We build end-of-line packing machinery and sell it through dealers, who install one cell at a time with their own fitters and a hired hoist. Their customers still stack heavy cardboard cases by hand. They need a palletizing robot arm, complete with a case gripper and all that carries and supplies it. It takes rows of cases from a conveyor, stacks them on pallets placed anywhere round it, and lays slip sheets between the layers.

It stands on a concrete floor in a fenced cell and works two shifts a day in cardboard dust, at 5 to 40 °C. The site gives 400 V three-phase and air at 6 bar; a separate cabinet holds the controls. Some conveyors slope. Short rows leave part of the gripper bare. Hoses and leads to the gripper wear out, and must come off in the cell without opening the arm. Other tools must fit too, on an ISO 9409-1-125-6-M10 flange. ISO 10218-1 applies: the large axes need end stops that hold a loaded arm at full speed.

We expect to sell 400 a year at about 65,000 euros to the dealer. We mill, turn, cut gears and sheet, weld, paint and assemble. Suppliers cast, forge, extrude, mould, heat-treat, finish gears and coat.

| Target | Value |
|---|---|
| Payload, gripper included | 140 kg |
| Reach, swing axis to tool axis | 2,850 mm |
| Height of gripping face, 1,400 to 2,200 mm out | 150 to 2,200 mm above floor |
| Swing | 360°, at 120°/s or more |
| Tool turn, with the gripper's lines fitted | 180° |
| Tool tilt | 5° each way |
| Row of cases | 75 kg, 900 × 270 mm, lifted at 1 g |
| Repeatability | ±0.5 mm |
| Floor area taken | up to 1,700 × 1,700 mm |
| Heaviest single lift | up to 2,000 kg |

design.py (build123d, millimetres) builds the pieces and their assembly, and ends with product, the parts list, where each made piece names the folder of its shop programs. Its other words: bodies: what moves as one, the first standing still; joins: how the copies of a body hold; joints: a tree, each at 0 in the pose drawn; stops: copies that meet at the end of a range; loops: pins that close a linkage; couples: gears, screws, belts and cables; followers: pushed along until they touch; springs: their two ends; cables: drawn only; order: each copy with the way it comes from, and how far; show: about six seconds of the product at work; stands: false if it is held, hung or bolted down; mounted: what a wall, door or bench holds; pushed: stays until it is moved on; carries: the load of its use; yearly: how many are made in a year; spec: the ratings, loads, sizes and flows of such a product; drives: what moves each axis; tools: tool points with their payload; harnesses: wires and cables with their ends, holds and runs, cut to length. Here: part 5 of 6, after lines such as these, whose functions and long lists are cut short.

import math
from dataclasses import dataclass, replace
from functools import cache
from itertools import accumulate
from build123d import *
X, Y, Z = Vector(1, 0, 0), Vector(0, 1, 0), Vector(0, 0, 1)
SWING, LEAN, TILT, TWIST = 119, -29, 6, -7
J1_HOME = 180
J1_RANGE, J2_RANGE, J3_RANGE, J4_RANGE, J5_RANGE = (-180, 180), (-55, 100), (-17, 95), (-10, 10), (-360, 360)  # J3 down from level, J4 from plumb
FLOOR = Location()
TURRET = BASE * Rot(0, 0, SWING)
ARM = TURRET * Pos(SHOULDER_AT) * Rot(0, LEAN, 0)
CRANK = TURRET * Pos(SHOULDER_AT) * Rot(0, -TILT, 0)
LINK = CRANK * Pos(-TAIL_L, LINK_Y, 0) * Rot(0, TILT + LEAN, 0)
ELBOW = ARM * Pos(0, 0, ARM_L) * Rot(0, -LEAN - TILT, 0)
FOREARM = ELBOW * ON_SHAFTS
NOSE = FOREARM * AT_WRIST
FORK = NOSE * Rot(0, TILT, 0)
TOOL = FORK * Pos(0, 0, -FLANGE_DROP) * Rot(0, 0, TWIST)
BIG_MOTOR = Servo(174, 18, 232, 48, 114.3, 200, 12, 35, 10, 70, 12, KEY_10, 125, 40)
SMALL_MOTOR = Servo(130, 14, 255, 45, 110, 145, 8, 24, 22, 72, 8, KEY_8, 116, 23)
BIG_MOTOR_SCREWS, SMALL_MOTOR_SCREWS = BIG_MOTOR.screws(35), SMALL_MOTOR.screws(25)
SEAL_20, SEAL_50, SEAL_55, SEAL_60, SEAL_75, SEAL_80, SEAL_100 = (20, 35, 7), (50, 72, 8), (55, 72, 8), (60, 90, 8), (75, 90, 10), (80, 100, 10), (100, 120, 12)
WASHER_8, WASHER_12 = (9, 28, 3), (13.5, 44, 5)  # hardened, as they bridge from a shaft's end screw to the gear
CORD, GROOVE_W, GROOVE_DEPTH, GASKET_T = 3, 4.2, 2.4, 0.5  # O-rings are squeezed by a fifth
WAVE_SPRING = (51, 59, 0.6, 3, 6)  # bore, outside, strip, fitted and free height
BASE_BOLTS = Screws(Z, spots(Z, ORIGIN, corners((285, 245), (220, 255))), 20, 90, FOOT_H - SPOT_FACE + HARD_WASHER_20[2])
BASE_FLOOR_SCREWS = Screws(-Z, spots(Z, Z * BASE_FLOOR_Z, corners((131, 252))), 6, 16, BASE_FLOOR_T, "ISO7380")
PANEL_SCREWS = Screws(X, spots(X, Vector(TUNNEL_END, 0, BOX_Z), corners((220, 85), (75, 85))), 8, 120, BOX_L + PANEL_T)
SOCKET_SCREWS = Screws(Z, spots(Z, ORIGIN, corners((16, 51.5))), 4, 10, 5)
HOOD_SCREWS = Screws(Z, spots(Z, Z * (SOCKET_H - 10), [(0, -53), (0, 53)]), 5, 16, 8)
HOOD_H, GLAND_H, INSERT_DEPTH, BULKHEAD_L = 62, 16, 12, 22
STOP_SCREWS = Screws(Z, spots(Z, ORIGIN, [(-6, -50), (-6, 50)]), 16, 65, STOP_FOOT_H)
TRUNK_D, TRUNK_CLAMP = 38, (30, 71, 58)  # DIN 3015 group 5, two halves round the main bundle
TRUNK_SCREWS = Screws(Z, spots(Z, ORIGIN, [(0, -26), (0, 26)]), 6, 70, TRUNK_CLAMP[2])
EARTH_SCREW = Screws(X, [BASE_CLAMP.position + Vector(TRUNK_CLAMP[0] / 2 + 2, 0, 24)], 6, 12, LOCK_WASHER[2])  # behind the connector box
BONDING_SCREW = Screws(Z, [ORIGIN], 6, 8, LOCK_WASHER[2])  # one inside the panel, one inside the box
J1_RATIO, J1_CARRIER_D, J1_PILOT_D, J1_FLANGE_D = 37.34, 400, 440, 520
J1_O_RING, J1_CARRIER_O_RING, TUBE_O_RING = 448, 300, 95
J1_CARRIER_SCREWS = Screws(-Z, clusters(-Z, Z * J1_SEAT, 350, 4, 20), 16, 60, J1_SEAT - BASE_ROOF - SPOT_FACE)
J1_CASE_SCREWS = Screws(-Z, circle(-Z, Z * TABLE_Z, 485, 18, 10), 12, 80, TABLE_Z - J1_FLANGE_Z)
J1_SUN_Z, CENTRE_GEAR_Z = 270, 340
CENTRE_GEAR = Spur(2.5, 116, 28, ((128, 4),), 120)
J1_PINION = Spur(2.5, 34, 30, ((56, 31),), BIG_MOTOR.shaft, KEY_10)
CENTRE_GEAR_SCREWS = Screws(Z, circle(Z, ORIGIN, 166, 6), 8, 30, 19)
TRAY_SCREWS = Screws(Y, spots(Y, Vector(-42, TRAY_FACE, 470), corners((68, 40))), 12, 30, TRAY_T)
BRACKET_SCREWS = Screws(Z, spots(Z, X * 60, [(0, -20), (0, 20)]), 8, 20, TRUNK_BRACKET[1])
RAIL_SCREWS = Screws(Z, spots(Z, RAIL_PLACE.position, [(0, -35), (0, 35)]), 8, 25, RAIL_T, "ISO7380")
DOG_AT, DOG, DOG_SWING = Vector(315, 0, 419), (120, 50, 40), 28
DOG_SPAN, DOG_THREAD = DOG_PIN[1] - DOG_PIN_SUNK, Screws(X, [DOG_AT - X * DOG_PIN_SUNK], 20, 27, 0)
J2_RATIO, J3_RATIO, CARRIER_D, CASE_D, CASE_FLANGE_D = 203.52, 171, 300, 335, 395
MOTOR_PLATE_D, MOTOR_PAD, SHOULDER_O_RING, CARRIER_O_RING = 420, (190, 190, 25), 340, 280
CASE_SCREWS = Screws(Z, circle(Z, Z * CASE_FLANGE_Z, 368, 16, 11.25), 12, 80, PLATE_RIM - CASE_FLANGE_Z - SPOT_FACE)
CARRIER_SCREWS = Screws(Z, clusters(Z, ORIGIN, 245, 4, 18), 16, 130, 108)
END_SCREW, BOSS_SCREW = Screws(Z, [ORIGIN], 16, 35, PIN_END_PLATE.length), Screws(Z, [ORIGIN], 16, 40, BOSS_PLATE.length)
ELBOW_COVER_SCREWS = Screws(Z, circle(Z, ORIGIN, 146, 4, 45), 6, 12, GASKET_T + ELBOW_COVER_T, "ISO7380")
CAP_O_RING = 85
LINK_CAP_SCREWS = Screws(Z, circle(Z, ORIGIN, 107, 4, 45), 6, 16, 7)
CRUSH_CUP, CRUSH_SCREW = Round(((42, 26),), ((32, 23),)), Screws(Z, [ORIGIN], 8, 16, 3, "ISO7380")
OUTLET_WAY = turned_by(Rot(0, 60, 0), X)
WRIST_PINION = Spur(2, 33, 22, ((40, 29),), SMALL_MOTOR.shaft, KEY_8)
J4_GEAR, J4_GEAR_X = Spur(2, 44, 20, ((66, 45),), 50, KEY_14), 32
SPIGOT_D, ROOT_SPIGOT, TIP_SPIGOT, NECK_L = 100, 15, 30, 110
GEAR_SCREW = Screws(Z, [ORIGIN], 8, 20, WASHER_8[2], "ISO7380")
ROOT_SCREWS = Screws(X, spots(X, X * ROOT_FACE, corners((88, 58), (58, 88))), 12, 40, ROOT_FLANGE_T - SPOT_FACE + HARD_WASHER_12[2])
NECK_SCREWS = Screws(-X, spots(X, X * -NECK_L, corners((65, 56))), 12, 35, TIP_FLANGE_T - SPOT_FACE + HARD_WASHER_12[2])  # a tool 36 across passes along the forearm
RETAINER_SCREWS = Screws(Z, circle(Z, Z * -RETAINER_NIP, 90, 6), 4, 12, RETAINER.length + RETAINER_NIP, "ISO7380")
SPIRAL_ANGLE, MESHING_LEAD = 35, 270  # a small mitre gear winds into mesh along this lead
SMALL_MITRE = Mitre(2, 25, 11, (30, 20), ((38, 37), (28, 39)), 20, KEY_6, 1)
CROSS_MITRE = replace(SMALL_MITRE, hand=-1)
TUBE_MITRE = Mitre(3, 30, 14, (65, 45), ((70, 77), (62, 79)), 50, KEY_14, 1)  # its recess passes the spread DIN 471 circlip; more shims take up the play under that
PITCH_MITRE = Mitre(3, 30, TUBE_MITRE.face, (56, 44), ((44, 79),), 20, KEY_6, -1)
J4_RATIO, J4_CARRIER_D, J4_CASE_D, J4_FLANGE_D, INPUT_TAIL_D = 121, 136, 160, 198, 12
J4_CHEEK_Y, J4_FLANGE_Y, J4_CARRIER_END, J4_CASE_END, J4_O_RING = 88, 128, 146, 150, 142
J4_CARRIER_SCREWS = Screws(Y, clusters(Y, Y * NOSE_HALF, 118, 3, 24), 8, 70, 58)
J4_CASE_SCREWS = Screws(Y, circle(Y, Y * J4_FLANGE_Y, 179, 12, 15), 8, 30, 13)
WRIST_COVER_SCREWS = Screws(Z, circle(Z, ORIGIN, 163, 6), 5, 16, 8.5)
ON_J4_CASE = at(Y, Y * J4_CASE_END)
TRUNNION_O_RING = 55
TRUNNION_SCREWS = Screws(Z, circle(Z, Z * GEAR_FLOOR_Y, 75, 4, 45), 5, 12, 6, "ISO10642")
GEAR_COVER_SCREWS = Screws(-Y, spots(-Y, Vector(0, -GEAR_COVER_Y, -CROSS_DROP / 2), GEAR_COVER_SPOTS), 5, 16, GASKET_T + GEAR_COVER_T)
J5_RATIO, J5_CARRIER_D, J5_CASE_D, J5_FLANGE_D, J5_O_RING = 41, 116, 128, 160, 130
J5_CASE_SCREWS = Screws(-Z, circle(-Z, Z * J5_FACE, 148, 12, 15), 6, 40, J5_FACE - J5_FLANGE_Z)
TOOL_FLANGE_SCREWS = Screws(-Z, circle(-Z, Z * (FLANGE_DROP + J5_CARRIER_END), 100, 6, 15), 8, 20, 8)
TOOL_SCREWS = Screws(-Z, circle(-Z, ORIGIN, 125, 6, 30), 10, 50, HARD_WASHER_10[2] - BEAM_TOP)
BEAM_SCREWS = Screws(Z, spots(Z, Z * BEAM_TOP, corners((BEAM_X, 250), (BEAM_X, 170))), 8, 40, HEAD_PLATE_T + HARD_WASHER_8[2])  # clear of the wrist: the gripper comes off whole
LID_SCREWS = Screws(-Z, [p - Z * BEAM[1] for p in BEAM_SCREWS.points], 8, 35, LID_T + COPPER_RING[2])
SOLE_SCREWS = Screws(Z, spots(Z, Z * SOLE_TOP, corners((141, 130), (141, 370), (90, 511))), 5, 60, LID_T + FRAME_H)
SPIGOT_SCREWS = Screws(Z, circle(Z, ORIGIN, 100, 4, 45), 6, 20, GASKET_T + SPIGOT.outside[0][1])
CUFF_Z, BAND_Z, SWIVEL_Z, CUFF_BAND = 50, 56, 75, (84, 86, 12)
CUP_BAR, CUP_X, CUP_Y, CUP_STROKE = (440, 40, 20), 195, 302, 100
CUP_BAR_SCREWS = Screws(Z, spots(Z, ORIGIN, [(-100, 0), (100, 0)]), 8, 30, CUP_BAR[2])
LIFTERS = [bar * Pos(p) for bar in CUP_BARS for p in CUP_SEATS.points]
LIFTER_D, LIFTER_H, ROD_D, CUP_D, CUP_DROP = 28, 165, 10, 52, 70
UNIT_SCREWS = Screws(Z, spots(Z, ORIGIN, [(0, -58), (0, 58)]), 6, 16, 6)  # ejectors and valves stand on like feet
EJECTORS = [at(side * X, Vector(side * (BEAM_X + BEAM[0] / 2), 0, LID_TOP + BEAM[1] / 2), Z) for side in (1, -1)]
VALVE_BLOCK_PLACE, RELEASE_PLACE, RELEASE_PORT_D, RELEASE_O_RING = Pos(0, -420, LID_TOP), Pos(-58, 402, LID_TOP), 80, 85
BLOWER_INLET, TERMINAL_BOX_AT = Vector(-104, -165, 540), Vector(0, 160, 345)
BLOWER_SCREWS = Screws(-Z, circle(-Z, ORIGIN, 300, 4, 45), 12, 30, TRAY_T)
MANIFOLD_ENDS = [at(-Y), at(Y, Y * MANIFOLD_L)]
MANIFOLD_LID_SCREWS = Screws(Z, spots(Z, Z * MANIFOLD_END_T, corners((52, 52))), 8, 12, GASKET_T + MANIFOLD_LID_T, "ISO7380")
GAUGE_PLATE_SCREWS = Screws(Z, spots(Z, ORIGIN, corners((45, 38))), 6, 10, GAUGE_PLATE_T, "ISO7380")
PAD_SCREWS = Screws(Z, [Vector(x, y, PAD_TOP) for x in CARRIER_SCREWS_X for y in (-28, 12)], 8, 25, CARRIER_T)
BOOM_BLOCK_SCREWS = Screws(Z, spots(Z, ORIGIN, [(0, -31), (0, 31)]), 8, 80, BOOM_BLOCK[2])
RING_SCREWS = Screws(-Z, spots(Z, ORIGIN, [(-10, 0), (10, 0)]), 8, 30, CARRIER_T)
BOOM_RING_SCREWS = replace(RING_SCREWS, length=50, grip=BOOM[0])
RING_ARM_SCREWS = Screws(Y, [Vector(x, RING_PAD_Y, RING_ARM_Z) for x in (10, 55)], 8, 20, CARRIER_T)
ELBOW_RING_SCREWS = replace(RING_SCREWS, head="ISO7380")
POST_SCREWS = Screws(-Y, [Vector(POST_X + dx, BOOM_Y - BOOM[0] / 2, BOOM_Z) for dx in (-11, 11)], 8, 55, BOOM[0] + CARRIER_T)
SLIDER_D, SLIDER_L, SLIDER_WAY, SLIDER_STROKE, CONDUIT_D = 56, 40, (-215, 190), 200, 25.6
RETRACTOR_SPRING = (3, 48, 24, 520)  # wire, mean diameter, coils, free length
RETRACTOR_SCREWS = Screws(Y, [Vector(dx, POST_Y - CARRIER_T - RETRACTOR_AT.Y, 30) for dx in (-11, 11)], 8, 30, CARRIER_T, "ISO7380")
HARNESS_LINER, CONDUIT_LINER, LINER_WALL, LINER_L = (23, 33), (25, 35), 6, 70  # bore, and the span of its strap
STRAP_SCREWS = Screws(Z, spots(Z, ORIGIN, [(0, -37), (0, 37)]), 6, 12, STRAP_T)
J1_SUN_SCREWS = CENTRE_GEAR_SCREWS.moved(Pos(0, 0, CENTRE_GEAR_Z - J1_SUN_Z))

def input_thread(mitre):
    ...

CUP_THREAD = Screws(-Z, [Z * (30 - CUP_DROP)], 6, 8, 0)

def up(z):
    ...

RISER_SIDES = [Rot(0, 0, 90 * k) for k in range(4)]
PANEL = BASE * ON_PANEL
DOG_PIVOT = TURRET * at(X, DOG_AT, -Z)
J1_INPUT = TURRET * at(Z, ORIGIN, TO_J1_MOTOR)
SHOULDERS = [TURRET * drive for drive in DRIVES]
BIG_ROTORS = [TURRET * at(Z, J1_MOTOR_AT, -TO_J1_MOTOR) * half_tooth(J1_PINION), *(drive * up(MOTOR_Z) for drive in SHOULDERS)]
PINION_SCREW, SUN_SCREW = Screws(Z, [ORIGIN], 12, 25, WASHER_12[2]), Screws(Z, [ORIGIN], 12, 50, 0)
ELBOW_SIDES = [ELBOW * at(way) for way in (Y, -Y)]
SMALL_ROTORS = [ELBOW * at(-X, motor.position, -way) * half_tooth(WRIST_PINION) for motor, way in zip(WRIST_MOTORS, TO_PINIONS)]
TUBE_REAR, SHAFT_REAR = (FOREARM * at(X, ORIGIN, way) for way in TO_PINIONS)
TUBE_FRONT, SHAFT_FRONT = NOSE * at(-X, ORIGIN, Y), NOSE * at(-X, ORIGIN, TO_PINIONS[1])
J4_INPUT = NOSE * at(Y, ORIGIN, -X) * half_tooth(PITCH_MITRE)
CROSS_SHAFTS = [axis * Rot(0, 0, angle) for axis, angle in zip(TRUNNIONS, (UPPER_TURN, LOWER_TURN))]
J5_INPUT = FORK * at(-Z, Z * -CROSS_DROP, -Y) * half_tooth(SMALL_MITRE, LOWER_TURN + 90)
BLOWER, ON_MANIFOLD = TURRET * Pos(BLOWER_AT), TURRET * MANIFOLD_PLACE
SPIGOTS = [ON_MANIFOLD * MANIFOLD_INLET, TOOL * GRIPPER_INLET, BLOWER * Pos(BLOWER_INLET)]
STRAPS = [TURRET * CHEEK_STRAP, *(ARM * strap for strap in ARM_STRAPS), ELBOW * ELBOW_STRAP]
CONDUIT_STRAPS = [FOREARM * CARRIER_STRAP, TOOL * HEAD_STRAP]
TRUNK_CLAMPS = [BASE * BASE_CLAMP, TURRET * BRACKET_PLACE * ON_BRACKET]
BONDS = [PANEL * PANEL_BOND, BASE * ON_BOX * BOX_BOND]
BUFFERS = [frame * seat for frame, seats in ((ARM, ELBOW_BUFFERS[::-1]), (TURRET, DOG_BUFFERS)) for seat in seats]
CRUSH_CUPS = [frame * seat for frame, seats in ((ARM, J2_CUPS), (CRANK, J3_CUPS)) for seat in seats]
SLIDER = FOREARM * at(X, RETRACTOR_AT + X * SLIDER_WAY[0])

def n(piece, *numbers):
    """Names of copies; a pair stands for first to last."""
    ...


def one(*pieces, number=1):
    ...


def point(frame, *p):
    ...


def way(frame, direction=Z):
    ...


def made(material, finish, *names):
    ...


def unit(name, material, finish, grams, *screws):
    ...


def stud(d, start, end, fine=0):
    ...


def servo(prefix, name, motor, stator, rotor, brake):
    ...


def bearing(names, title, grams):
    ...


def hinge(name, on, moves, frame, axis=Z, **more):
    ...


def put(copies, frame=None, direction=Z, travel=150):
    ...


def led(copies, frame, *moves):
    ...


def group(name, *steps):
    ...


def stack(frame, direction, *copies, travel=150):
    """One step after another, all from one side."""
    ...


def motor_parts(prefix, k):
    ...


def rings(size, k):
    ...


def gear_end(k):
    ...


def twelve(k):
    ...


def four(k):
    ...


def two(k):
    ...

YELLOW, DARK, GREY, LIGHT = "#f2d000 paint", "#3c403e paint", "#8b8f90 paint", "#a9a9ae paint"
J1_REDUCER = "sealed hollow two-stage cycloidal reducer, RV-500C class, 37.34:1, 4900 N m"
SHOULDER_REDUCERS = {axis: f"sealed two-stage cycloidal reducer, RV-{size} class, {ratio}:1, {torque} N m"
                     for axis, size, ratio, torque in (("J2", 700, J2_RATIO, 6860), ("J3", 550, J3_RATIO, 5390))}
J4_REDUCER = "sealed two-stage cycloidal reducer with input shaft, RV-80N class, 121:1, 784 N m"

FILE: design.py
J5_REDUCER = "sealed two-stage cycloidal reducer with input shaft, RV-42N class, 41:1, 412 N m"
HOSE_CUFF = "swivel hose cuff with band clamp, for 70 mm suction hose"
RETRACTOR = "dress-pack retractor for 25 mm conduit, with clamping slider and compression spring {0} x {1}, free length {3}".format(*RETRACTOR_SPRING)
# Screws are class 12.9 (button and countersunk heads 10.9) and go in with threadlocker, to their full torque in iron and steel and to 45% of it in aluminium threads.
# The threadlocker also seals those that open into the vacuum, and flange sealant closes the J4 carrier's face; neither film is a piece
SCREW_SETS = {"Base bolt": BASE_BOLTS, "Panel screw": PANEL_SCREWS, "Socket screw": SOCKET_SCREWS, "Stop screw": STOP_SCREWS, "Clamp screw": TRUNK_SCREWS, "J1 carrier screw": J1_CARRIER_SCREWS,
              "J1 case screw": J1_CASE_SCREWS, "Centre gear screw": CENTRE_GEAR_SCREWS, "Main motor screw": BIG_MOTOR_SCREWS, "Pinion screw": PINION_SCREW, "Input gear screw": SUN_SCREW,
              "Carrier screw": CARRIER_SCREWS, "Case screw": CASE_SCREWS, "End screw": END_SCREW, "Link cap screw": LINK_CAP_SCREWS, "Elbow cover screw": ELBOW_COVER_SCREWS,
              "Wrist motor screw": SMALL_MOTOR_SCREWS, "Root screw": ROOT_SCREWS, "Gear screw": GEAR_SCREW, "Neck screw": NECK_SCREWS, "J4 carrier screw": J4_CARRIER_SCREWS,
              "J4 case screw": J4_CASE_SCREWS, "Wrist cover screw": WRIST_COVER_SCREWS, "Trunnion screw": TRUNNION_SCREWS, "Gear cover screw": GEAR_COVER_SCREWS, "J5 case screw": J5_CASE_SCREWS,
              "Flange screw": TOOL_FLANGE_SCREWS, "Strap screw": STRAP_SCREWS, "Tray screw": TRAY_SCREWS, "Manifold screw": MANIFOLD_LID_SCREWS, "Spigot screw": SPIGOT_SCREWS, "Pad screw": PAD_SCREWS,
              "Block screw": BOOM_BLOCK_SCREWS, "Boom ring screw": BOOM_RING_SCREWS, "Ring arm screw": RING_ARM_SCREWS, "Elbow ring screw": ELBOW_RING_SCREWS, "Post screw": POST_SCREWS,
              "Retractor screw": RETRACTOR_SCREWS, "Tool screw": TOOL_SCREWS, "Beam screw": BEAM_SCREWS, "Lid screw": LID_SCREWS, "Sole screw": SOLE_SCREWS, "Cup bar screw": CUP_BAR_SCREWS,
              "Unit screw": UNIT_SCREWS, "Hood screw": HOOD_SCREWS, "Earth screw": EARTH_SCREW, "Plate ring screw": RING_SCREWS, "Boss screw": BOSS_SCREW,
              "Bonding screw": BONDING_SCREW, "Bracket screw": BRACKET_SCREWS, "Manifold side screw": GAUGE_PLATE_SCREWS, "Floor screw": BASE_FLOOR_SCREWS, "Rail screw": RAIL_SCREWS,
              "Crush cup screw": CRUSH_SCREW, "Retainer screw": RETAINER_SCREWS}
SEALS = {"Cable tube seal": SEAL_100, "Elbow seal": SEAL_80, "Link seal": SEAL_75, "Nose seal": SEAL_60, "Tip seal": SEAL_55, "Forearm seal": SEAL_50, "Drive shaft seal": SEAL_20}
O_RINGS = {"J1 O-ring": J1_O_RING, "Shoulder O-ring": SHOULDER_O_RING, "Main motor O-ring": BIG_MOTOR.o_ring, "Wrist motor O-ring": SMALL_MOTOR.o_ring, "J4 O-ring": J4_O_RING, "J5 O-ring": J5_O_RING,
           "Tube O-ring": TUBE_O_RING, "J1 carrier O-ring": J1_CARRIER_O_RING, "Carrier O-ring": CARRIER_O_RING, "Cap O-ring": CAP_O_RING, "Forearm O-ring": SPIGOT_D,
           "Trunnion O-ring": TRUNNION_O_RING, "Valve O-ring": RELEASE_O_RING}

PIECES = {
    **made("mild steel S235", LIGHT, "Floor plate"),
    **made("mild steel S235", GREY, "Riser leg", "Riser brace", "Riser half brace", "Riser top", "Blower tray"),
    **made("cast iron", DARK, "Base"),
    **made("aluminium A356", DARK, "Connector box"),
    **made("mild steel S235", DARK, "Connector panel"),
    **made("ductile iron", YELLOW, "Turret", "Lower arm", "Crank", "Link", "Elbow housing", "Wrist nose", "Wrist fork"),
    **made("cast iron", YELLOW, "Motor plate"),
    **made("aluminium A356", YELLOW, "Forearm"),
    **made("aluminium 6061-T6", YELLOW, "Link cap", "Wrist cover", "Gear cover"),
    **made("mild steel S235", YELLOW, "Harness strap", "Trunk bracket"),
    **made("mild steel S235", "black paint", "Elbow cover", "Conduit strap"),
    **made("structural steel S355", "blackened steel", "Stop block"),
    **made("steel C45", "blackened steel", "Pin end plate", "Tool flange", "Trunnion", "Cross shaft"),
    **made("alloy steel 42CrMo4", YELLOW, "Boss plate"),
    **made("alloy steel 42CrMo4", "blackened steel", "Elbow end plate"),
    **made("steel C45", "steel", "Rear sleeve", "Front sleeve"),
    **made("hardened shaft steel", "steel", "Drive shaft"),
    **made("mild steel S235", "blackened steel", "Stop dog"),
    **made("alloy steel 42CrMo4", "steel", "Link pin", "Elbow shaft"),
    **made("structural steel S355", "steel", "Cable tube", "Drive tube", "Steady ring"),
    **made("case-hardening steel 16MnCr5", "steel", "Centre gear", "J1 pinion", "Wrist pinion", "J4 gear", "J5 gear", "Cross gear"),
    **made("aluminium 6061-T6", "aluminium", "Manifold", "Manifold end", "Manifold lid", "Hose spigot", "Carrier plate", "Boom", "Ring arm", "Retractor post", "Tool adapter", "Head plate",
           "Chamber lid", "Chamber sole", "Cup bar", "Post spacer", "Rating plate", "Gauge plate"),
    **made("aluminium 6063-T6", "aluminium", "Gripper beam"),
    **made("aluminium 6061-T6", "black paint", "Boom block"),
    **made("acetal (POM)", "black plastic", "Hose ring", "Chamber frame"),
    **made("foam", "black rubber", "Foam pad"),
    **made("card", "dark grey card", "Elbow gasket", "Gear cover gasket", "Spigot gasket", "Manifold gasket"),  # oil-proof gasket paper
    **made("mild steel S235", DARK, "Base floor", "Cable rail"),
    **made("aluminium 6063-T6", "aluminium", "Crush cup"),
    **made("structural steel S355", "blackened steel", "Bearing retainer"),
    **servo("Main motor", "AC servo motor 5.5 kW, 36 N m stall, 100 N m peak, 4000 rpm, with 90 V brake and absolute encoder", BIG_MOTOR, 18000, 8000, 2700),
    **servo("Wrist motor", "AC servo motor 2.5 kW, 11 N m stall, 32 N m peak, 4000 rpm, with 90 V brake and absolute encoder", SMALL_MOTOR, 8200, 3400, 1300),
    "J1 reducer case": unit(J1_REDUCER, "steel", "blackened steel", 50000),
    "J1 reducer carrier": unit(J1_REDUCER, "steel", "steel", 98000, J1_CARRIER_SCREWS),
    "J1 reducer input": unit(J1_REDUCER, "steel", "ground steel", 6200, J1_SUN_SCREWS),
    **{f"{axis} reducer {part}": unit(name, "steel", finish, grams) for axis, name in SHOULDER_REDUCERS.items()
       for part, finish, grams in (("case", "blackened steel", 24000), ("carrier", "steel", 56000), ("input", "ground steel", 800))},
    "J4 reducer case": unit(J4_REDUCER, "steel", "blackened steel", 3800, WRIST_COVER_SCREWS.moved(ON_J4_CASE)),
    "J4 reducer carrier": unit(J4_REDUCER, "steel", "steel", 5800),
    "J4 reducer input": unit(J4_REDUCER, "steel", "ground steel", 470, input_thread(PITCH_MITRE)),
    "J5 reducer case": unit(J5_REDUCER, "steel", "blackened steel", 2400),
    "J5 reducer carrier": unit(J5_REDUCER, "steel", "blackened steel", 3900, TOOL_FLANGE_SCREWS),
    "J5 reducer input": unit(J5_REDUCER, "steel", "ground steel", 430, input_thread(SMALL_MITRE)),
    **{name: unit(f"spiral mitre gear, case-hardened and ground, {('left', 'right')[gear.hand > 0]} hand, module {gear.module}, {gear.teeth} teeth, bore {gear.bore} with keyway", "steel", "steel", grams)
       for name, gear, grams in (("Small mitre gear", SMALL_MITRE, 140), ("Cross mitre gear", CROSS_MITRE, 140), ("Tube mitre gear", TUBE_MITRE, 760), ("Pitch mitre gear", PITCH_MITRE, 740))},
    **bearing(("Inner ring 6804", "Outer ring 6804"), "deep-groove ball bearing 6804-2Z, 20 x 32 x 7, shielded and greased for life", (7, 11)),
    **bearing(("Inner ring 6004", "Outer ring 6004"), "BEARING 6004", (24, 45)),
    **bearing(("Inner ring 6204", "Outer ring 6204"), "BEARING 6204", (35, 71)),
    **bearing(("Inner ring 6010", "Outer ring 6010"), "deep-groove ball bearing 6010, 50 x 80 x 16", (100, 160)),
    **bearing(("Inner ring 6011", "Outer ring 6011"), "deep-groove ball bearing 6011, 55 x 90 x 18", (150, 235)),
    **bearing(("Inner ring 6824", "Outer ring 6824"), "deep-groove ball bearing 6824, 120 x 150 x 16", (230, 340)),
    **bearing(("Inner ring 23022", "Outer ring 23022"), "sealed spherical roller bearing 23022, 110 x 170 x 45", (1200, 2600)),
    **bearing(("Cup 30210", "Cone 30210"), "taper roller bearing 30210, 50 x 90 x 21.75", (178, 362)),
    **bearing(("Cup 30214", "Cone 30214"), "taper roller bearing 30214, 70 x 125 x 26.25", (420, 840)),
    **{name: {"bought": "rotary shaft seal {} x {} x {}, type A, FKM".format(*size), "material": "rubber FKM", "finish": "black rubber"} for name, size in SEALS.items()},
    **{name: {"bought": f"ORING {bore}x{CORD}"} for name, bore in O_RINGS.items()},
    **{name: {"bought": f"{s.head} M{s.size}x{s.length}", "finish": "blackened steel"} for name, s in SCREW_SETS.items()},
    "Gear washer": unit("hardened shaft-end washer {} x {} x {}, 50 HRC".format(*WASHER_8), "spring steel", "blackened steel", 13),
    "Pinion washer": unit("hardened shaft-end washer {} x {} x {}, 50 HRC".format(*WASHER_12), "spring steel", "blackened steel", 54),
    "Shaft key": unit("square-ended parallel key DIN6885 B 6 x 6 x 18, steel C45", "steel C45", "steel", 5),
    "Sleeve key": unit("parallel key DIN6885 A 14 x 9 x 22, steel C45", "steel C45", "steel", 19),
    **{f"{end} circlip": {**unit("shaft circlip DIN 471 50 x 2, groove 47 x 2.15", "spring steel", "blackened steel", 11), "flexible": True} for end in ("Rear", "Front")},
    "Steady circlip": {**unit("shaft circlip DIN 471 20 x 1.2, groove 19 x 1.3", "spring steel", "blackened steel", 1.3), "flexible": True},
    "Flange washer": {"bought": "ISO7089 M12", "finish": "blackened steel"},
    "Base washer": {"bought": "ISO7089 M20", "finish": "zinc steel"},
    "Tool washer": {"bought": "ISO7089 M10", "finish": "zinc steel"},
    "Beam washer": {"bought": "ISO7089 M8", "finish": "zinc steel"},
    "Clinch nut": {"bought": "CLINCH M5"},
    "Sole sleeve": unit("round spacer sleeve 5.3 x 8 x 40, steel", "steel", "zinc steel", 9),
    "Preload shim": unit("laminated steel shim 17 x 45, 3 thick as bought, peeled to about 2 in steps of 0.05", "steel", "steel", 21),
    "Elbow shim": unit("laminated steel shim 70 x 80, 3 thick as bought, peeled to about 2.25 in steps of 0.05", "steel", "steel", 21),
    "Elbow spacer": unit("hardened and ground inner ring IR 70 x 80 x 35", "bearing steel 100Cr6", "ground steel", 320),
    "Shaft shim": unit("pack of shim rings 20 x 28, steel, DIN 988, about 1 thick", "steel", "steel", 2),
    "Tube shim": unit("pack of shim rings 50 x 62, steel, DIN 988, about 1 thick", "steel", "steel", 8),
    "Cartridge shim": unit("pack of shim rings 37 x 47, steel, DIN 988, about 2 thick", "steel", "steel", 10),
    **{name: {**unit(f"slit cable protection sleeve {bore} x {bore + 2 * LINER_WALL} x {LINER_L}, EPDM of 60 Shore A", "rubber", "black rubber", 45), "flexible": True}
       for name, (bore, _) in (("Harness liner", HARNESS_LINER), ("Conduit liner", CONDUIT_LINER))},
    "Wave spring": {**unit("wave spring washer {0} x {1} x {2}, three waves, free height {4}".format(*WAVE_SPRING), "spring steel", "blackened steel", 3), "flexible": True},
    "Sealing ring": unit("flat sealing ring DIN 7603 8 x 12 x 1, copper, for M8", "copper, annealed", "copper", 0.5),
    "Sealing cord": unit("EPDM foam cord, 4 mm, joined to a ring", "foam", "black rubber", 15),
    "Earth lock washer": unit("serrated lock washer DIN 6798 A 6.4, under the earth lug", "spring steel", "zinc steel", 0.4),
    "Dog washer": unit("thrust washer 25 x 42 x 2", "sintered bronze", "bronze", 13),
    "Dog pin": {**unit("shoulder screw 25 x 60, M20, ISO 7379, 12.9", "steel", "blackened steel", 410), **stud(DOG_THREAD.size, 0, -DOG_THREAD.length)},
    "Grease plug": {**unit("taper screw plug DIN906 M8x1, steel, hexagon socket 4", "steel", "zinc steel", 2.5), **stud(8, 0, -8, 1)},  # drawn without its taper
    "Dowel": {"bought": "ISO2338 10x20"},
    "Base dowel": {"bought": "ISO2338 16x40"},
    "Grease nipple": {**unit("grease nipple M6, DIN 71412 A, straight", "steel", "zinc steel", 3), **stud(6, 0, -5.5)},
    "Anchor": unit("bonded floor anchor M24 with nut and washer", "steel", "zinc steel", 400),
    "Buffer": {**unit("urethane stop buffer 54 x 22 with M10 stud", "rubber", "black rubber", 110), **stud(10, 0, -14)},
    "Panel socket": unit("heavy-duty bulkhead socket, size 16 B, with modular crimp insert", "aluminium", GREY, 230, HOOD_SCREWS),
    "Hood plug": unit("heavy-duty hooded plug, size 16 B, screw-locked, with gland", "aluminium", GREY, 330),
    "Battery box": unit("encoder backup battery box with four alkaline D cells, 6 V, and a 0.5 A fuse", "ABS", "black plastic", 780),
    "Air bulkhead": {**unit("push-in bulkhead union for 8 mm hose", "brass", "nickel", 70), **stud(16, 0, -BULKHEAD_L, 1.5)},
    "Bulkhead nut": {"bought": "ISO4035 M16x1.5"},
    "Trunk clamp": unit(f"half of a cable clamp DIN 3015 group 5, {TRUNK_D} mm", "PP", "black plastic", 38),
    "Blower": unit("side-channel vacuum blower 4 kW, 400 V, with silencers, inlet filter and a relief valve set to 0.25 bar", "aluminium", "#777b7c paint", 62000, BLOWER_SCREWS, SPIGOT_SCREWS.moved(Pos(BLOWER_INLET))),
    "Vacuum gauge": {**unit("back-entry vacuum gauge 50, -1 to 0 bar, M10 x 1", "steel", "chrome", 110), **stud(10, 0, -8, 1)},
    "Vacuum switch": {**unit("vacuum switch 24 V, M10 x 1, with M12 socket", "stainless steel 304", "stainless steel", 70), **stud(10, 0, -10, 1)},
    "Port plug": {**unit("screw plug DIN908 M24x1.5, steel, hexagon socket 12", "steel", "zinc steel", 58), **stud(24, 0, -14, 1.5)},
    **{name: unit(HOSE_CUFF, "TPU", "#d9bfa6 plastic", grams) for name, grams in (("Hose cuff", 60), ("Cuff swivel", 50))},
    "Cuff band": unit(HOSE_CUFF, "stainless steel 304", "stainless steel", 40),
    "Retractor": unit(RETRACTOR, "PA6", "black plastic", 1900, RETRACTOR_SCREWS),
    "Retractor slider": unit(RETRACTOR, "PA6", "black plastic", 90),
    "Retractor spring": {**unit(RETRACTOR, "spring steel", "zinc steel", 200), "flexible": True},
    "Lifter barrel": {**unit("vacuum lifting cylinder 20 x 100, hollow rod", "aluminium", "aluminium", 170), **stud(20, 0, -18, 1.5)},
    "Lifter rod": unit("vacuum lifting cylinder 20 x 100, hollow rod", "steel", "chrome", 90, CUP_THREAD),
    "Suction cup": {**unit("bellows suction cup 52 mm, M6 male", "silicone", "#b5b832 rubber", 25), **stud(6, 30 - CUP_DROP, 38 - CUP_DROP)},
    "Ejector": unit("multi-stage vacuum ejector", "PA6", "#2f6b2a plastic", 240),
    "Valve block": unit("valve terminal 24 V with five solenoid valves and sensor input", "aluminium", GREY, 1300),
    "Release valve": unit("air-piloted vacuum release valve, 80 mm, shut by its spring", "aluminium", "#4a4c50 paint", 1500),
}

BODIES = {
    "base": one("Floor plate", "Base"),
    "turret": [*one("Turret", "J1 reducer case", "J1 O-ring", "Cable tube seal", "Blower tray", "Blower", "Manifold", "Vacuum gauge", "Harness strap", "Hose cuff", "Dog pin"), *n("J1 case screw", (1, 18)),
               "Outer ring 6824-2", *(part for k in (1, 2, 3) for part in motor_parts("Main motor", k)), *n("Main motor O-ring", (1, 3)), *n("Main motor screw", (1, 12)),
               *one("J2 reducer case", "J3 reducer case"), *n("Buffer", 3, 4), *n("Dog washer", 1, 2), "Trunk bracket-1", *n("Bracket screw", 1, 2), *n("Manifold gasket", 1, 2), *n("Spigot gasket", 1, 3),
               *n("Shoulder O-ring", 1, 2), *n("Motor plate", 1, 2), *n("Case screw", (1, 32)), *n("Grease nipple", (1, 3)), *n("Trunk clamp", 2, 4), *n("Clamp screw", 3, 4),
               *n("Strap screw", 1, 2), *n("Tray screw", (1, 8)), *n("Manifold end", 1, 2), *n("Manifold lid", 1, 2), *n("Manifold screw", (1, 8)), *n("Hose spigot", 1, 3), *n("Spigot screw", four(1), four(3)),
               "Gauge plate-1", *n("Manifold side screw", (1, 8)), *one("Cable rail", "Harness liner", "Cuff band"), *n("Rail screw", 1, 2)],
    "stop dog": one("Stop dog"),
    "J1 input": [*one("J1 reducer input", "Centre gear"), *n("Centre gear screw", (1, 6)), *n("Inner ring 6824", 1, 2)],
    "J1 rotor": one("Main motor rotor", "J1 pinion", "Pinion washer", "Pinion screw"),
    "J2 rotor": ["Main motor rotor-2", "J2 reducer input-1", "Input gear screw-1"],
    "J3 rotor": ["Main motor rotor-3", "J3 reducer input-1", "Input gear screw-2"],
    "lower arm": [*one("Lower arm", "J2 reducer carrier", "Carrier O-ring", "Outer ring 23022"), *n("Buffer", 1, 2), *one("Grease plug", "Rating plate", number=2),
                  *n("Elbow gasket", 1, 2), *n("Carrier screw", twelve(1)), *n("Cup 30214", 1, 2), *n("Elbow seal", 1, 2), *n("Elbow cover", 1, 2),
                  *n("Elbow cover screw", (1, 8)), *n("Harness strap", (2, 4)), *n("Strap screw", (3, 8)), *n("Harness liner", (2, 4)), *n("Crush cup", 1, 2), *n("Crush cup screw", 1, 2),
                  *n("Grease nipple", 8, 9), *n("Grease plug", 8, 9)],
    "crank": [*one("Crank", "Link pin", "J3 reducer carrier", "Preload shim", "Inner ring 23022"), *n("Crush cup", 3, 4), *n("Crush cup screw", 3, 4), "Grease plug-3",
              "Carrier O-ring-2", *n("Carrier screw", twelve(2)), *n("Cone 30210", 1, 2), *one("Pin end plate", "End screw", "Boss plate", "Boss screw")],
    "link": ["Link-1", *n("Cup 30210", (1, 4)), *n("Link seal", 1, 2), *n("Link cap", 1, 2), *n("Cap O-ring", 1, 2), *n("Link cap screw", (1, 8)), *n("Grease nipple", 10, 11), *n("Grease plug", 10, 11)],
    "forearm": [*one("Elbow housing", "Elbow shaft", "Forearm", "Wrist nose", "Nose seal", "J4 reducer carrier", "Carrier plate", "Boom", "Ring arm", "Retractor post", "Retractor", "Retractor spring"),
                "Post spacer-1", "Preload shim-2", *n("Forearm O-ring", 1, 2), "Grease plug-4", *n("Plate ring screw", 1, 2), *n("Elbow spacer", 1, 2), *n("Elbow shim", 1, 2),
                *one("Forearm seal", "Tip seal", "Bearing retainer", "Conduit liner"), *n("Retainer screw", (1, 6)),
                "Link pin-2", *n("Cone 30210", 3, 4), *one("Pin end plate", "Boss plate", "Boss screw", number=2), *n("End screw", (2, 4)), *n("Cone 30214", 1, 2), *n("Elbow end plate", 1, 2),
                *motor_parts("Wrist motor", 1), *motor_parts("Wrist motor", 2), *n("Wrist motor O-ring", 1, 2), *n("Wrist motor screw", (1, 8)), *n("Root screw", (1, 8)), *n("Flange washer", (1, 12)), *n("Dowel", 1, 2, 4, 5),
                *n("Outer ring 6010", 1, 2), "Outer ring 6011-1", *n("Neck screw", (1, 4)), *n("J4 carrier screw", (1, 9)), *n("Grease nipple", 4, 5), *one("Harness strap", "Harness liner", number=5), *n("Strap screw", 9, 10),
                *n("Pad screw", (1, 8)), *n("Boom block", 1, 2), *n("Block screw", (1, 4)), *n("Hose ring", (1, 4)), *n("Boom ring screw", (1, 4)), *n("Ring arm screw", 1, 2),
                *n("Elbow ring screw", 1, 2), *n("Post screw", 1, 2), *n("Retractor screw", 1, 2), "Conduit strap-1", *n("Strap screw", two(6))],
    "J4 rotor": [*one("Wrist motor rotor", "Wrist pinion"), *gear_end(1)],
    "J5 rotor": [*one("Wrist motor rotor", "Wrist pinion", number=2), *gear_end(2)],
    "drive tube": [*n("Drive tube", 1, 2), *one("Rear sleeve", "Front sleeve", "J4 gear", "Tube mitre gear", "Rear circlip", "Front circlip", "Steady ring", "Wave spring"), *n("Sleeve key", 1, 2),
                   *n("Inner ring 6010", 1, 2), *n("Outer ring 6004", 1, 2), "Outer ring 6804-1", *n("Drive shaft seal", 1, 2), *n("Tube shim", 1, 2)],
    "drive shaft": [*one("Drive shaft", "J5 gear", "Small mitre gear"), *n("Shaft shim", 1, 2), *n("Shaft key", 1, 2), *gear_end(3), *gear_end(4), *n("Inner ring 6004", 1, 2),
                    "Inner ring 6804-1", *n("Steady circlip", 1, 2)],
    "J4 input": [*one("J4 reducer input", "Pitch mitre gear"), "Shaft shim-6", "Shaft key-7", *gear_end(9)],
    "wrist": [*one("Wrist fork", "J4 reducer case", "J4 O-ring", "Wrist cover", "Gear cover", "J5 reducer case", "J5 O-ring"), *n("J4 case screw", (1, 12)), *n("Wrist cover screw", (1, 6)),
              *n("Grease plug", (5, 7)), *n("Grease nipple", 6, 7), *n("Trunnion O-ring", 1, 2), *n("Cartridge shim", 1, 2), "Gear cover gasket-1",
              *n("Trunnion", 1, 2), *n("Trunnion screw", (1, 8)), "Inner ring 6011-1", *n("Outer ring 6204", (1, 4)), *n("Gear cover screw", (1, 14)), *n("J5 case screw", (1, 12))],
    **{body: [*one("Cross shaft", "Cross gear", "Cross mitre gear", number=k), f"Shaft shim-{k + 2}", *n("Shaft key", two(k + 1)), *gear_end(2 * k + 3), *gear_end(2 * k + 4), *n("Inner ring 6204", two(k))]
       for k, body in ((1, "upper cross shaft"), (2, "lower cross shaft"))},
    "J5 input": ["J5 reducer input-1", "Small mitre gear-2", "Shaft shim-5", "Shaft key-8", *gear_end(10)],
    "tool": [*one("Tool flange", "J5 reducer carrier", "Tool adapter", "Head plate", "Chamber lid", "Chamber frame", "Chamber sole", "Valve block", "Release valve", "Vacuum switch"), *n("Flange screw", (1, 6)),
             *n("Dowel", 3, (6, 11)), *n("Sole sleeve", (1, 12)), *n("Clinch nut", (1, 12)),
             *n("Tool screw", (1, 6)), *n("Gripper beam", 1, 2), *n("Beam screw", (1, 8)), *n("Lid screw", (1, 8)), *n("Sole screw", (1, 12)), *n("Foam pad", (1, 3)), *n("Cup bar", 1, 2),
             *n("Cup bar screw", (1, 4)), *n("Lifter barrel", (1, 4)), *n("Ejector", 1, 2), *n("Unit screw", (1, 8)), "Hose spigot-2", "Hose cuff-2", *n("Spigot screw", four(2)),
             "Conduit strap-2", *n("Strap screw", two(7)), "Spigot gasket-2", "Valve O-ring-1", *n("Sealing cord", 1, 2), *n("Sealing ring", (1, 8)),
             *one("Conduit liner", "Cuff band", number=2), *n("Tool washer", (1, 6)), *n("Beam washer", (1, 8)), *n("Port plug", 1, 2)],
    **{f"cup {k}": one("Lifter rod", "Suction cup", number=k) for k in (1, 2, 3, 4)},
    **{f"swivel {k}": [f"Cuff swivel-{k}"] for k in (1, 2)},
    "slider": one("Retractor slider"),
}

JOINS = [
    *([f"Riser leg-{k}", plate_, "weld"] for k in (1, 2, 3, 4) for plate_ in one("Floor plate", "Riser top")),  # MIG fillets
    *([f"Riser brace-{k + 1}", f"Riser leg-{(k + j) % 4 + 1}", "weld"] for k in range(4) for j in (2, 3)),
    *([f"Riser half brace-{2 * k + j + 1}", other, "weld"] for k in range(4) for j in (0, 1) for other in (f"Riser brace-{k + 1}", f"Riser leg-{(k + j + 2) % 4 + 1}")),
    *([piece, "Manifold-1", "weld"] for piece in (*n("Manifold end", 1, 2), "Hose spigot-3")),  # TIG
    *([piece, f"Drive tube-{k}", "weld"] for k, end in ((1, "Rear sleeve"), (2, "Front sleeve")) for piece in one(end, "Steady ring")),  # TIG
    *([piece, seat, "press"] for piece, seat in (  # seals and dowels are drawn without their oversize
        ("Cable tube seal-1", "Turret-1"), ("Dowel-1", "Elbow housing-1"), ("Dowel-2", "Wrist nose-1"), ("Dowel-3", "Tool adapter-1"), ("Inner ring 6010-2", "Front sleeve-1"),
        ("Inner ring 6011-1", "Trunnion-1"), ("Nose seal-1", "Wrist nose-1"), ("Outer ring 6004-1", "Rear sleeve-1"), ("Outer ring 6004-2", "Front sleeve-1"),
        ("Inner ring 23022-1", "Crank-1"), ("Outer ring 6204-1", "Trunnion-1"), ("Outer ring 6204-3", "Trunnion-2"), ("Dowel-10", "Gripper beam-1"), ("Dowel-11", "Gripper beam-2"),
        ("Forearm seal-1", "Forearm-1"), ("Tip seal-1", "Forearm-1"))),
    *([dowel, seat, "press"] for k, seat in ((4, "J4 reducer carrier-1"), (6, "J5 reducer carrier-1"), (8, "Tool adapter-1")) for dowel in n("Dowel", k, k + 1)),
    *([nut, "Chamber sole-1", "press"] for nut in n("Clinch nut", (1, 12))),
    *([f"{piece}-{k}", f"{seat}-1", "press"] for k in (1, 2) for piece, seat in (
        ("Inner ring 6824", "J1 reducer input"), ("Elbow seal", "Lower arm"), ("Link seal", "Link"), ("Base dowel", "Riser top"))),
    *(join for k in (1, 2, 3, 4) for join in ([f"Cup 30210-{k}", "Link-1", "press"], [f"Cone 30210-{k}", f"Link pin-{(k + 1) // 2}", "press"], [f"Inner ring 6204-{k}", f"Cross shaft-{(k + 1) // 2}", "press"])),
    ["Rear circlip-1", "Rear sleeve-1", "snap"], ["Front circlip-1", "Front sleeve-1", "snap"], *([clip, "Drive shaft-1", "snap"] for clip in n("Steady circlip", 1, 2)),
    *([f"Hose cuff-{k}", f"Hose spigot-{k}", "clamp"] for k in (1, 2)),
    *([f"{kind} liner-{k + 1}", f"{kind} strap-{k + 1}", "clamp"] for kind, straps in (("Harness", STRAPS), ("Conduit", CONDUIT_STRAPS)) for k in range(len(straps))),
    ["Foam pad-1", "Chamber sole-1", "glue"], ["Foam pad-2", "Foam pad-1", "glue"], ["Foam pad-3", "Foam pad-2", "glue"],
    ["Rating plate-1", "Base-1", "glue"], ["Rating plate-2", "Lower arm-1", "glue"],
]

# J2 and J3 each have their whole range, but not in every pairing: the controller keeps 40 to 154 degrees between the two arms, which gives the 2850 reach; stops stand behind all six limits.
JOINTS = [
    hinge("J1", "base", "turret", TURRET, range=[J1_HOME - SWING + end for end in J1_RANGE]),
    hinge("J2", "turret", "lower arm", ARM, Y, range=[end - LEAN for end in J2_RANGE]),
    hinge("J3", "turret", "crank", CRANK, Y, range=[end + TILT for end in J3_RANGE], after={"J2": 75}),
    hinge("stop dog", "turret", "stop dog", DOG_PIVOT * up(DOG_SPAN / 2), range=[-DOG_SWING, DOG_SWING], holds_by="load"),
    hinge("elbow", "lower arm", "forearm", ELBOW, Y),
    hinge("link foot", "crank", "link", LINK, Y),
    hinge("J4", "forearm", "wrist", FORK, Y, range=[J4_RANGE[0] - J3_RANGE[1] - TILT, J4_RANGE[1] - J3_RANGE[0] - TILT]),
    hinge("J5", "wrist", "tool", TOOL, range=[end - TWIST for end in J5_RANGE], after={"retractor": SLIDER_STROKE}),  # the conduit draws the slider forward as it winds
    {"name": "retractor", "type": "slide", "on": "forearm", "moves": "slider", "at": point(SLIDER), "axis": way(SLIDER), "range": [0, SLIDER_STROKE]},
    *(hinge(f"swivel {k}", on, f"swivel {k}", SPIGOTS[k - 1] * up(SWIVEL_Z)) for k, on in ((1, "turret"), (2, "tool"))),
    *(hinge(body, on, body, frame) for body, on, frame in (
        ("J1 input", "turret", J1_INPUT * up(CENTRE_GEAR_Z)), ("J1 rotor", "turret", BIG_ROTORS[0]), ("J2 rotor", "turret", BIG_ROTORS[1]), ("J3 rotor", "turret", BIG_ROTORS[2]),
        ("J4 rotor", "forearm", SMALL_ROTORS[0]), ("J5 rotor", "forearm", SMALL_ROTORS[1]), ("drive tube", "forearm", TUBE_FRONT), ("drive shaft", "forearm", SHAFT_FRONT),
        ("J4 input", "forearm", J4_INPUT), ("upper cross shaft", "wrist", CROSS_SHAFTS[0]), ("lower cross shaft", "wrist", CROSS_SHAFTS[1]), ("J5 input", "wrist", J5_INPUT))),
    *({"name": f"cup {k}", "type": "slide", "on": "tool", "moves": f"cup {k}", "at": point(TOOL * place), "axis": [0, 0, -1], "range": [0, CUP_STROKE]} for k, place in enumerate(LIFTERS, 1)),
]

WRIST_SPUR_RATIO = J4_GEAR.teeth / WRIST_PINION.teeth
COUPLES = [
    {"follows": "J1 input", "drive": "J1", "ratio": -J1_RATIO, "between": one("J1 reducer input", "J1 reducer carrier"), "unit": True},
    {"follows": "J1 rotor", "drive": "J1 input", "ratio": -CENTRE_GEAR.teeth / J1_PINION.teeth, "between": one("J1 pinion", "Centre gear")},
    {"follows": "J2 rotor", "drive": "J2", "ratio": -J2_RATIO, "between": one("J2 reducer input", "J2 reducer carrier"), "unit": True},
    {"follows": "J3 rotor", "drive": "J3", "ratio": J3_RATIO, "between": one("J3 reducer input", "J3 reducer carrier"), "unit": True},
    {"follows": "J4 input", "drive": "J4", "ratio": 1 - J4_RATIO, "between": one("J4 reducer input", "J4 reducer case"), "unit": True},
    {"follows": "drive tube", "drive": "J4 input", "ratio": -1, "between": one("Tube mitre gear", "Pitch mitre gear")},
    {"follows": "J4 rotor", "drive": "drive tube", "ratio": -WRIST_SPUR_RATIO, "between": one("Wrist pinion", "J4 gear")},
    {"follows": "J5 input", "drive": "J5", "ratio": -J5_RATIO, "between": one("J5 reducer input", "J5 reducer carrier"), "unit": True},
    {"follows": "lower cross shaft", "drive": "J5 input", "ratio": -1, "between": one("Cross mitre gear", "Small mitre gear", number=2)},
    {"follows": "upper cross shaft", "drive": "lower cross shaft", "ratio": -1, "between": n("Cross gear", 1, 2)},
    {"follows": "drive shaft", "drive": "upper cross shaft", "ratio": -1, "between": one("Small mitre gear", "Cross mitre gear")},  # the shaft also turns by J4's angle, as in a differential
    {"follows": "J5 rotor", "drive": "drive shaft", "ratio": -WRIST_SPUR_RATIO, "between": ["Wrist pinion-2", "J5 gear-1"]},
]


def shoulder_steps(k):
    drive, reducer = SHOULDERS[k - 1], f"J{k + 1} reducer"
    return [group(reducer, put(one(f"{reducer} case", f"{reducer} carrier")), put([f"Carrier O-ring-{k}"], drive, -Z)),
            *stack(drive, Z, f"@{reducer}", n("Carrier screw", twelve(k)), f"Shoulder O-ring-{k}", f"Motor plate-{k}",
                   n("Case screw", (16 * k - 15, 16 * k)), f"Grease nipple-{k + 1}", travel=220),
            group(f"J{k + 1} motor", put([*motor_parts("Main motor", k + 1), f"Main motor rotor-{k + 1}"]), *stack(drive, -Z, f"Main motor O-ring-{k + 1}", f"{reducer} input-1", f"Input gear screw-{k}")),
            *stack(drive, Z, f"@J{k + 1} motor", n("Main motor screw", four(k + 1)), travel=320)]


def buffer_steps(first, last):
    return [put([f"Buffer-{k}"], BUFFERS[k - 1], Z, 40) for k in range(first, last + 1)]


def crush_cup_steps(*numbers):
    return [step for k in numbers for step in stack(CRUSH_CUPS[k - 1], Z, *one("Crush cup", "Crush cup screw", number=k), travel=40)]


def link_eye_steps(k):
    """On the bench: the press bears on the ring of each cone, and the seal goes in last, over the pin's collar."""
    return [group(f"pin {k}", put([f"Link pin-{k}"]), put([f"Cone 30210-{2 * k - 1}"], LINK, -Y)), group(f"cap {k}", put([f"Link cap-{k}"]), put([f"Cap O-ring-{k}"], LINK, Y)),
            put([f"Cup 30210-{2 * k}"], LINK, -Y), *stack(LINK, Y, f"Cup 30210-{2 * k - 1}", f"@pin {k}"),
            *stack(LINK, -Y, f"Cone 30210-{2 * k}", *one("Preload shim", "Pin end plate", "End screw", number=k), f"@cap {k}", n("Link cap screw", four(k)), f"Grease nipple-{k + 9}"),
            put([f"Link seal-{k}"], LINK, Y), put([f"Grease plug-{k + 9}"], LINK, X)]


def strap_steps(kind, straps, before, travel):
    return [step for k, strap in enumerate(straps, 1) for step in stack(strap, Z, f"{kind} liner-{k}", f"{kind} strap-{k}", n("Strap screw", two(k + before)), travel=travel)]


def cross_shaft_steps(k):
    shaft = CROSS_SHAFTS[k - 1]
    return [group(f"cartridge {k}", put([f"Trunnion-{k}"]), *stack(shaft, -Z, f"Trunnion O-ring-{k}", rings(6204, 2 * k - 1)), *stack(shaft, Z, f"Cross shaft-{k}", f"Cartridge shim-{k}", rings(6204, 2 * k)),
                  put([f"Shaft shim-{k + 2}"], shaft, -Z), put(n("Shaft key", two(k + 1)), shaft, X), *stack(shaft, -Z, f"Cross mitre gear-{k}", *gear_end(2 * k + 3))),
            *stack(shaft, Z, f"@cartridge {k}", n("Trunnion screw", four(k)), f"Cross gear-{k}", *gear_end(2 * k + 4))]


# The robot is built, wired and closed on a stand, and goes onto its riser whole
ROBOT_ORDER = [
    group("J1 input", put(one("J1 reducer input")), put(rings(6824, 1), FLOOR, -Z),  # on the bench: the press bears on each inner ring, and the anvil on the shaft's other end
          *stack(FLOOR, Z, "Centre gear-1", n("Centre gear screw", (1, 6)), rings(6824, 2))),
    group("J1 reducer", put(one("J1 reducer carrier", "J1 reducer case")), *stack(FLOOR, Z, "@J1 input", "J1 O-ring-1"), put(one("J1 carrier O-ring"), FLOOR, -Z)),
    group("cable tube", put(one("Cable tube")), put(one("Tube O-ring"), FLOOR, -Z)),
    group("foot", put(one("Base")), *stack(FLOOR, Z, "@cable tube", "Stop block-1", n("Stop screw", 1, 2)), put(one("Grease plug"), FLOOR, -Z), put(one("Rating plate"), FLOOR, -Y)),
    group("swing unit", put(one("Turret")), *stack(FLOOR, -Z, "@J1 reducer", n("J1 case screw", (1, 18)), "@foot", n("J1 carrier screw", (1, 12)), travel=300),
          *stack(FLOOR, Z, "Cable tube seal-1", "Trunk bracket-1", n("Bracket screw", 1, 2), travel=600), *buffer_steps(3, 4)),
    put(["@swing unit"]), put(one("Cable rail"), TURRET, -Y, 950), *stack(FLOOR, Z, n("Rail screw", 1, 2), "Grease nipple-1", travel=600),
    *stack(DOG_PIVOT, Z, "Dog washer-1", "Stop dog-1", "Dog washer-2", "Dog pin-1"), *stack(FLOOR, X, *one("Earth lock washer", "Earth screw")),
    group("crank", put(one("Crank")), put(rings(23022, 1), CRANK, -Y), *crush_cup_steps(3, 4), put(["Grease plug-3"], CRANK, OUTLET_WAY)),
    group("arm", put(one("Lower arm")), *buffer_steps(1, 2), *crush_cup_steps(1, 2), put(["Grease plug-2"], ARM, OUTLET_WAY), put([*n("Grease nipple", 8, 9), *n("Grease plug", 8, 9)], ARM, X),
          *stack(ARM, Y, "Rating plate-2", "@crank")),
    put(["@arm"], FLOOR, Z, 700), *shoulder_steps(1), *shoulder_steps(2),
    put(one("Elbow housing"), FLOOR, Z, 400), put(one("Elbow shaft"), ELBOW, Y, 420),
    *(step for k, side in enumerate(ELBOW_SIDES, 1) for step in stack(
        side, Z, *one("Elbow spacer", "Elbow seal", "Elbow shim", number=k), one("Cup 30214", "Cone 30214", number=k), f"Elbow end plate-{k}", f"End screw-{k + 2}",
        f"Elbow gasket-{k}", f"Elbow cover-{k}", n("Elbow cover screw", four(k)))),
    group("link", put(one("Link")), *link_eye_steps(1), *link_eye_steps(2)),
    led(["@link"], TURRET, Y * -70, X * -500), *stack(LINK, Y, n("Boss plate", 1, 2), n("Boss screw", 1, 2), travel=60),
    group("J1 motor", put([*motor_parts("Main motor", 1), "Main motor rotor-1"]), *stack(FLOOR, -Z, *one("Main motor O-ring", "J1 pinion", "Pinion washer", "Pinion screw"))),
    led(["@J1 motor"], TURRET, Z * 100, Vector(-500, -300, 0)), led(n("Main motor screw", four(1)), TURRET, Z * 320, Vector(-500, -300, 0)),
    group("tube", put(one("Steady ring")), *stack(FOREARM, -X, "Drive tube-1", "Rear sleeve-1"), *stack(FOREARM, X, "Drive tube-2", "Front sleeve-1")),
    group("inner shaft", put(one("Drive shaft")), *stack(FOREARM, X, "Steady circlip-1", rings(6804, 1), "Steady circlip-2", travel=760)),
    group("forearm", put(one("Forearm")), put(["@tube"], FOREARM, X, 1500),
          *stack(FOREARM, -X, "Forearm seal-1", rings(6010, 1), "Wave spring-1"), put(["Sleeve key-1"], TUBE_REAR, X), *stack(FOREARM, -X, *one("J4 gear", "Rear circlip")),
          *stack(FOREARM, X, "Tip seal-1", rings(6010, 2), "Tube shim-1"), put(["Sleeve key-2"], TUBE_FRONT, X),
          *stack(FOREARM, X, "Bearing retainer-1", n("Retainer screw", (1, 6)), "Tube mitre gear-1", "Tube shim-2", "Front circlip-1"),
          put(["@inner shaft"], FOREARM, -X, 1550), *stack(FOREARM, X, "Drive shaft seal-2", rings(6004, 2), "Shaft shim-2"), *stack(FOREARM, -X, "Drive shaft seal-1", rings(6004, 1), "Shaft shim-1"),
          put(["Shaft key-1"], SHAFT_REAR, X), put(["Shaft key-2"], FOREARM, X),
          *stack(FOREARM, -X, "J5 gear-1", *gear_end(3), "Forearm O-ring-1"), *stack(FOREARM, X, "Small mitre gear-1", *gear_end(4), "Forearm O-ring-2")),
    *stack(FOREARM, X, "Dowel-1", "@forearm"), *(led([f"Flange washer-{k}"], FOREARM, X * 5, Y * 4 * p.Y) for k, p in enumerate(ROOT_SCREWS.points, 1)), put(n("Root screw", (1, 8)), FOREARM, X),
    *(step for k in (1, 2) for step in (
        group(f"J{k + 3} motor", put([*motor_parts("Wrist motor", k), f"Wrist motor rotor-{k}"]), *stack(FOREARM, X, f"Wrist motor O-ring-{k}", f"Wrist pinion-{k}", *gear_end(k))),
        *stack(FOREARM, -X, f"@J{k + 3} motor", n("Wrist motor screw", four(k)), travel=330))),
    group("J4 reducer", put(one("J4 reducer carrier", "J4 reducer case", "J4 reducer input")), *stack(NOSE, -Y, "Shaft shim-6", "Shaft key-7", "Pitch mitre gear-1", *gear_end(9), n("Dowel", 4, 5))),
    group("J5 reducer", put(one("J5 reducer carrier", "J5 reducer case", "J5 reducer input")), *stack(FORK, Z, "Shaft shim-5", "Shaft key-8", "Small mitre gear-2", *gear_end(10), "J5 O-ring-1")),
    group("wrist", put(one("Wrist nose")), put(["Dowel-2"], NOSE, -X), put(["Grease nipple-5"], NOSE), *stack(NOSE, -Y, rings(6011, 1), "Nose seal-1"), put(one("Wrist fork"), FORK, -Z, 220),
          *stack(FORK, Y, "@J4 reducer", n("J4 carrier screw", (1, 9)), n("J4 case screw", (1, 12)), "J4 O-ring-1", "Wrist cover-1", n("Wrist cover screw", (1, 6)), "Grease plug-6"),
          put(n("Grease plug", 5, 7), FORK, -X, 20), put(n("Grease nipple", 6, 7), FORK, X),
          *cross_shaft_steps(1), *cross_shaft_steps(2), *stack(FORK, -Y, "Gear cover gasket-1", "Gear cover-1", n("Gear cover screw", (1, 14))),
          {**led(["@J5 reducer"], FORK, Z * -8, Z * -150), "lead": MESHING_LEAD, "at": point(J5_INPUT)},
          *stack(FORK, -Z, n("J5 case screw", (1, 12)), n("Dowel", 6, 7), "Tool flange-1", n("Flange screw", (1, 6)))),
    put(["@wrist"], FOREARM, X),
    *(led([piece], FOREARM, X * -45, Y * 2 * p.Y) for k, p in enumerate(NECK_SCREWS.points, 1) for piece in (f"Flange washer-{k + len(ROOT_SCREWS.points)}", f"Neck screw-{k}")),
    put(["Grease nipple-4"], ELBOW), put(["Grease plug-4"], ELBOW, Y),
    group("box", put(one("Connector box")), *stack(BONDS[1], Z, "Earth lock washer-3", "Bonding screw-2")), put(["@box"], PANEL),
    group("panel", put(one("Connector panel")), *stack(PANEL, Z, n("Panel socket", (1, 3)), "Battery box-1", n("Socket screw", (1, 14)), "Air bulkhead-1"), *stack(PANEL, -Z, "Bulkhead nut-1", "Earth lock washer-2", "Bonding screw-1")),
    put(["Trunk clamp-1"], FLOOR, -Z), put(["Trunk clamp-2"], TRUNK_CLAMPS[1], Z, 80),  # the arm's harness is laid here
    *stack(FLOOR, -Z, "Trunk clamp-3", n("Clamp screw", two(1)), "Base floor-1", n("Floor screw", (1, 4))), *stack(TRUNK_CLAMPS[1], Z, "Trunk clamp-4", n("Clamp screw", two(2)), travel=80),
    *strap_steps("Harness", STRAPS, 0, 60), *stack(PANEL, Z, "@panel", n("Panel screw", (1, 8))),
]

ORDER = [
    put(one("Floor plate")), put(n("Riser leg", (1, 4)), FLOOR),
    *(step for k, side in enumerate(RISER_SIDES, 1) for step in stack(side, -Y, f"Riser brace-{k}", n("Riser half brace", two(k)))),
    *stack(FLOOR, Z, "Riser top-1", n("Base dowel", 1, 2), n("Anchor", (1, 8))),
    group("robot", *ROBOT_ORDER), put(["@robot"], FLOOR),
    *(led([piece], FLOOR, Z * 95, Y * p.Y) for k, p in enumerate(BASE_BOLTS.points, 1) for piece in one("Base washer", "Base bolt", number=k)),
    *stack(TURRET, Y, "Blower tray-1", n("Tray screw", four(1))), put(one("Blower"), TURRET, Y, 500), put(n("Tray screw", four(2)), FLOOR, -Z, 60),
    group("manifold", put(one("Manifold")), put(["Hose spigot-3"], FLOOR, -Z), *(put([f"Manifold end-{k}"], ON_MANIFOLD * end) for k, end in enumerate(MANIFOLD_ENDS, 1)),
          *(step for k, end in enumerate(MANIFOLD_ENDS, 1) for step in stack(ON_MANIFOLD * end, Z, f"Manifold gasket-{k}", f"Manifold lid-{k}", n("Manifold screw", four(k)))),
          *stack(TURRET, -X, "Gauge plate-1", n("Manifold side screw", (1, 8)), "Vacuum gauge-1"), *stack(FLOOR, Z, "Spigot gasket-1", "Hose spigot-1", n("Spigot screw", four(1)))),
    *stack(FLOOR, Z, "Spigot gasket-3", "@manifold"), *(led([f"Spigot screw-{k}"], TURRET, Z * 22, X * math.copysign(30, p.X), Y * -100, X * -300) for k, p in enumerate(SPIGOT_SCREWS.points, 9)),
    group("ring arm", put(one("Ring arm")), put(one("Hose ring"), ELBOW, Y), put(n("Elbow ring screw", 1, 2), ELBOW, -Y)), *stack(ELBOW, Y, "@ring arm", n("Ring arm screw", 1, 2)),
    group("retractor", put(one("Retractor post")), put(one("Retractor", "Retractor slider", "Retractor spring"), FOREARM, -Y), put(n("Retractor screw", 1, 2), FOREARM, Y)),
    group("carrier", put(one("Carrier plate")), put(["Hose ring-2"], FOREARM), put(n("Plate ring screw", 1, 2), FOREARM, -Z), *stack(FOREARM, Z, n("Boom block", 1, 2), n("Block screw", (1, 4))),
          put(one("Boom"), FOREARM, X, 450), *stack(FOREARM, Z, n("Pad screw", 7, 8), n("Hose ring", 3, 4)), put(n("Boom ring screw", (1, 4)), FOREARM, -Z)),
    *stack(FOREARM, Z, "@carrier", n("Pad screw", (1, 6))), *stack(FOREARM, -Y, "Post spacer-1", "@retractor", n("Post screw", 1, 2)),
    group("head", put(one("Tool adapter")), put(["Dowel-3"], TOOL), *stack(TOOL, -Z, n("Dowel", 8, 9), "Head plate-1")),
    group("lid", put(one("Chamber lid")), *stack(TOOL, Z, ["Spigot gasket-2", "Valve O-ring-1"], [*n("Cup bar", 1, 2), *n("Port plug", 1, 2), "Hose spigot-2", *one("Valve block", "Release valve", "Vacuum switch")],
                                               [*n("Cup bar screw", (1, 4)), *n("Spigot screw", four(2)), *n("Unit screw", (5, 8))], *(one("Lifter barrel", "Lifter rod", number=k) for k in (1, 2, 3, 4))),
          *stack(TOOL, Z, n("Gripper beam", 1, 2), n("Dowel", 10, 11)), *stack(TOOL, -Z, n("Sealing ring", (1, 8)), n("Lid screw", (1, 8)))),
    group("frame", put(one("Chamber frame")), put(["Sealing cord-1"], TOOL), put(["Sealing cord-2"], TOOL, -Z)),
    group("gripper", put(one("Chamber sole")), *stack(TOOL, -Z, n("Clinch nut", (1, 12)), *n("Foam pad", (1, 3))),  # built and tested for leaks on the bench
          *stack(TOOL, Z, "@frame", n("Sole sleeve", (1, 12)), "@lid"), put(n("Sole screw", (1, 12)), TOOL, Z, 70), put(n("Suction cup", (1, 4)), TOOL, -Z, 250),
          *(step for k, place in enumerate(EJECTORS, 1) for step in stack(TOOL * place, Z, f"Ejector-{k}", n("Unit screw", two(k))))),
    *stack(TOOL, -Z, "@head", n("Tool washer", (1, 6)), n("Tool screw", (1, 6)), "@gripper", travel=250), *stack(TOOL, Z, n("Beam washer", (1, 8)), n("Beam screw", (1, 8)), travel=60),
    *strap_steps("Conduit", CONDUIT_STRAPS, len(STRAPS), 500), *stack(PANEL, Z, n("Hood plug", (1, 3)), n("Hood screw", (1, 6))),
    *(put(one("Hose cuff", "Cuff swivel", "Cuff band", number=k), FLOOR) for k in (1, 2)),
]
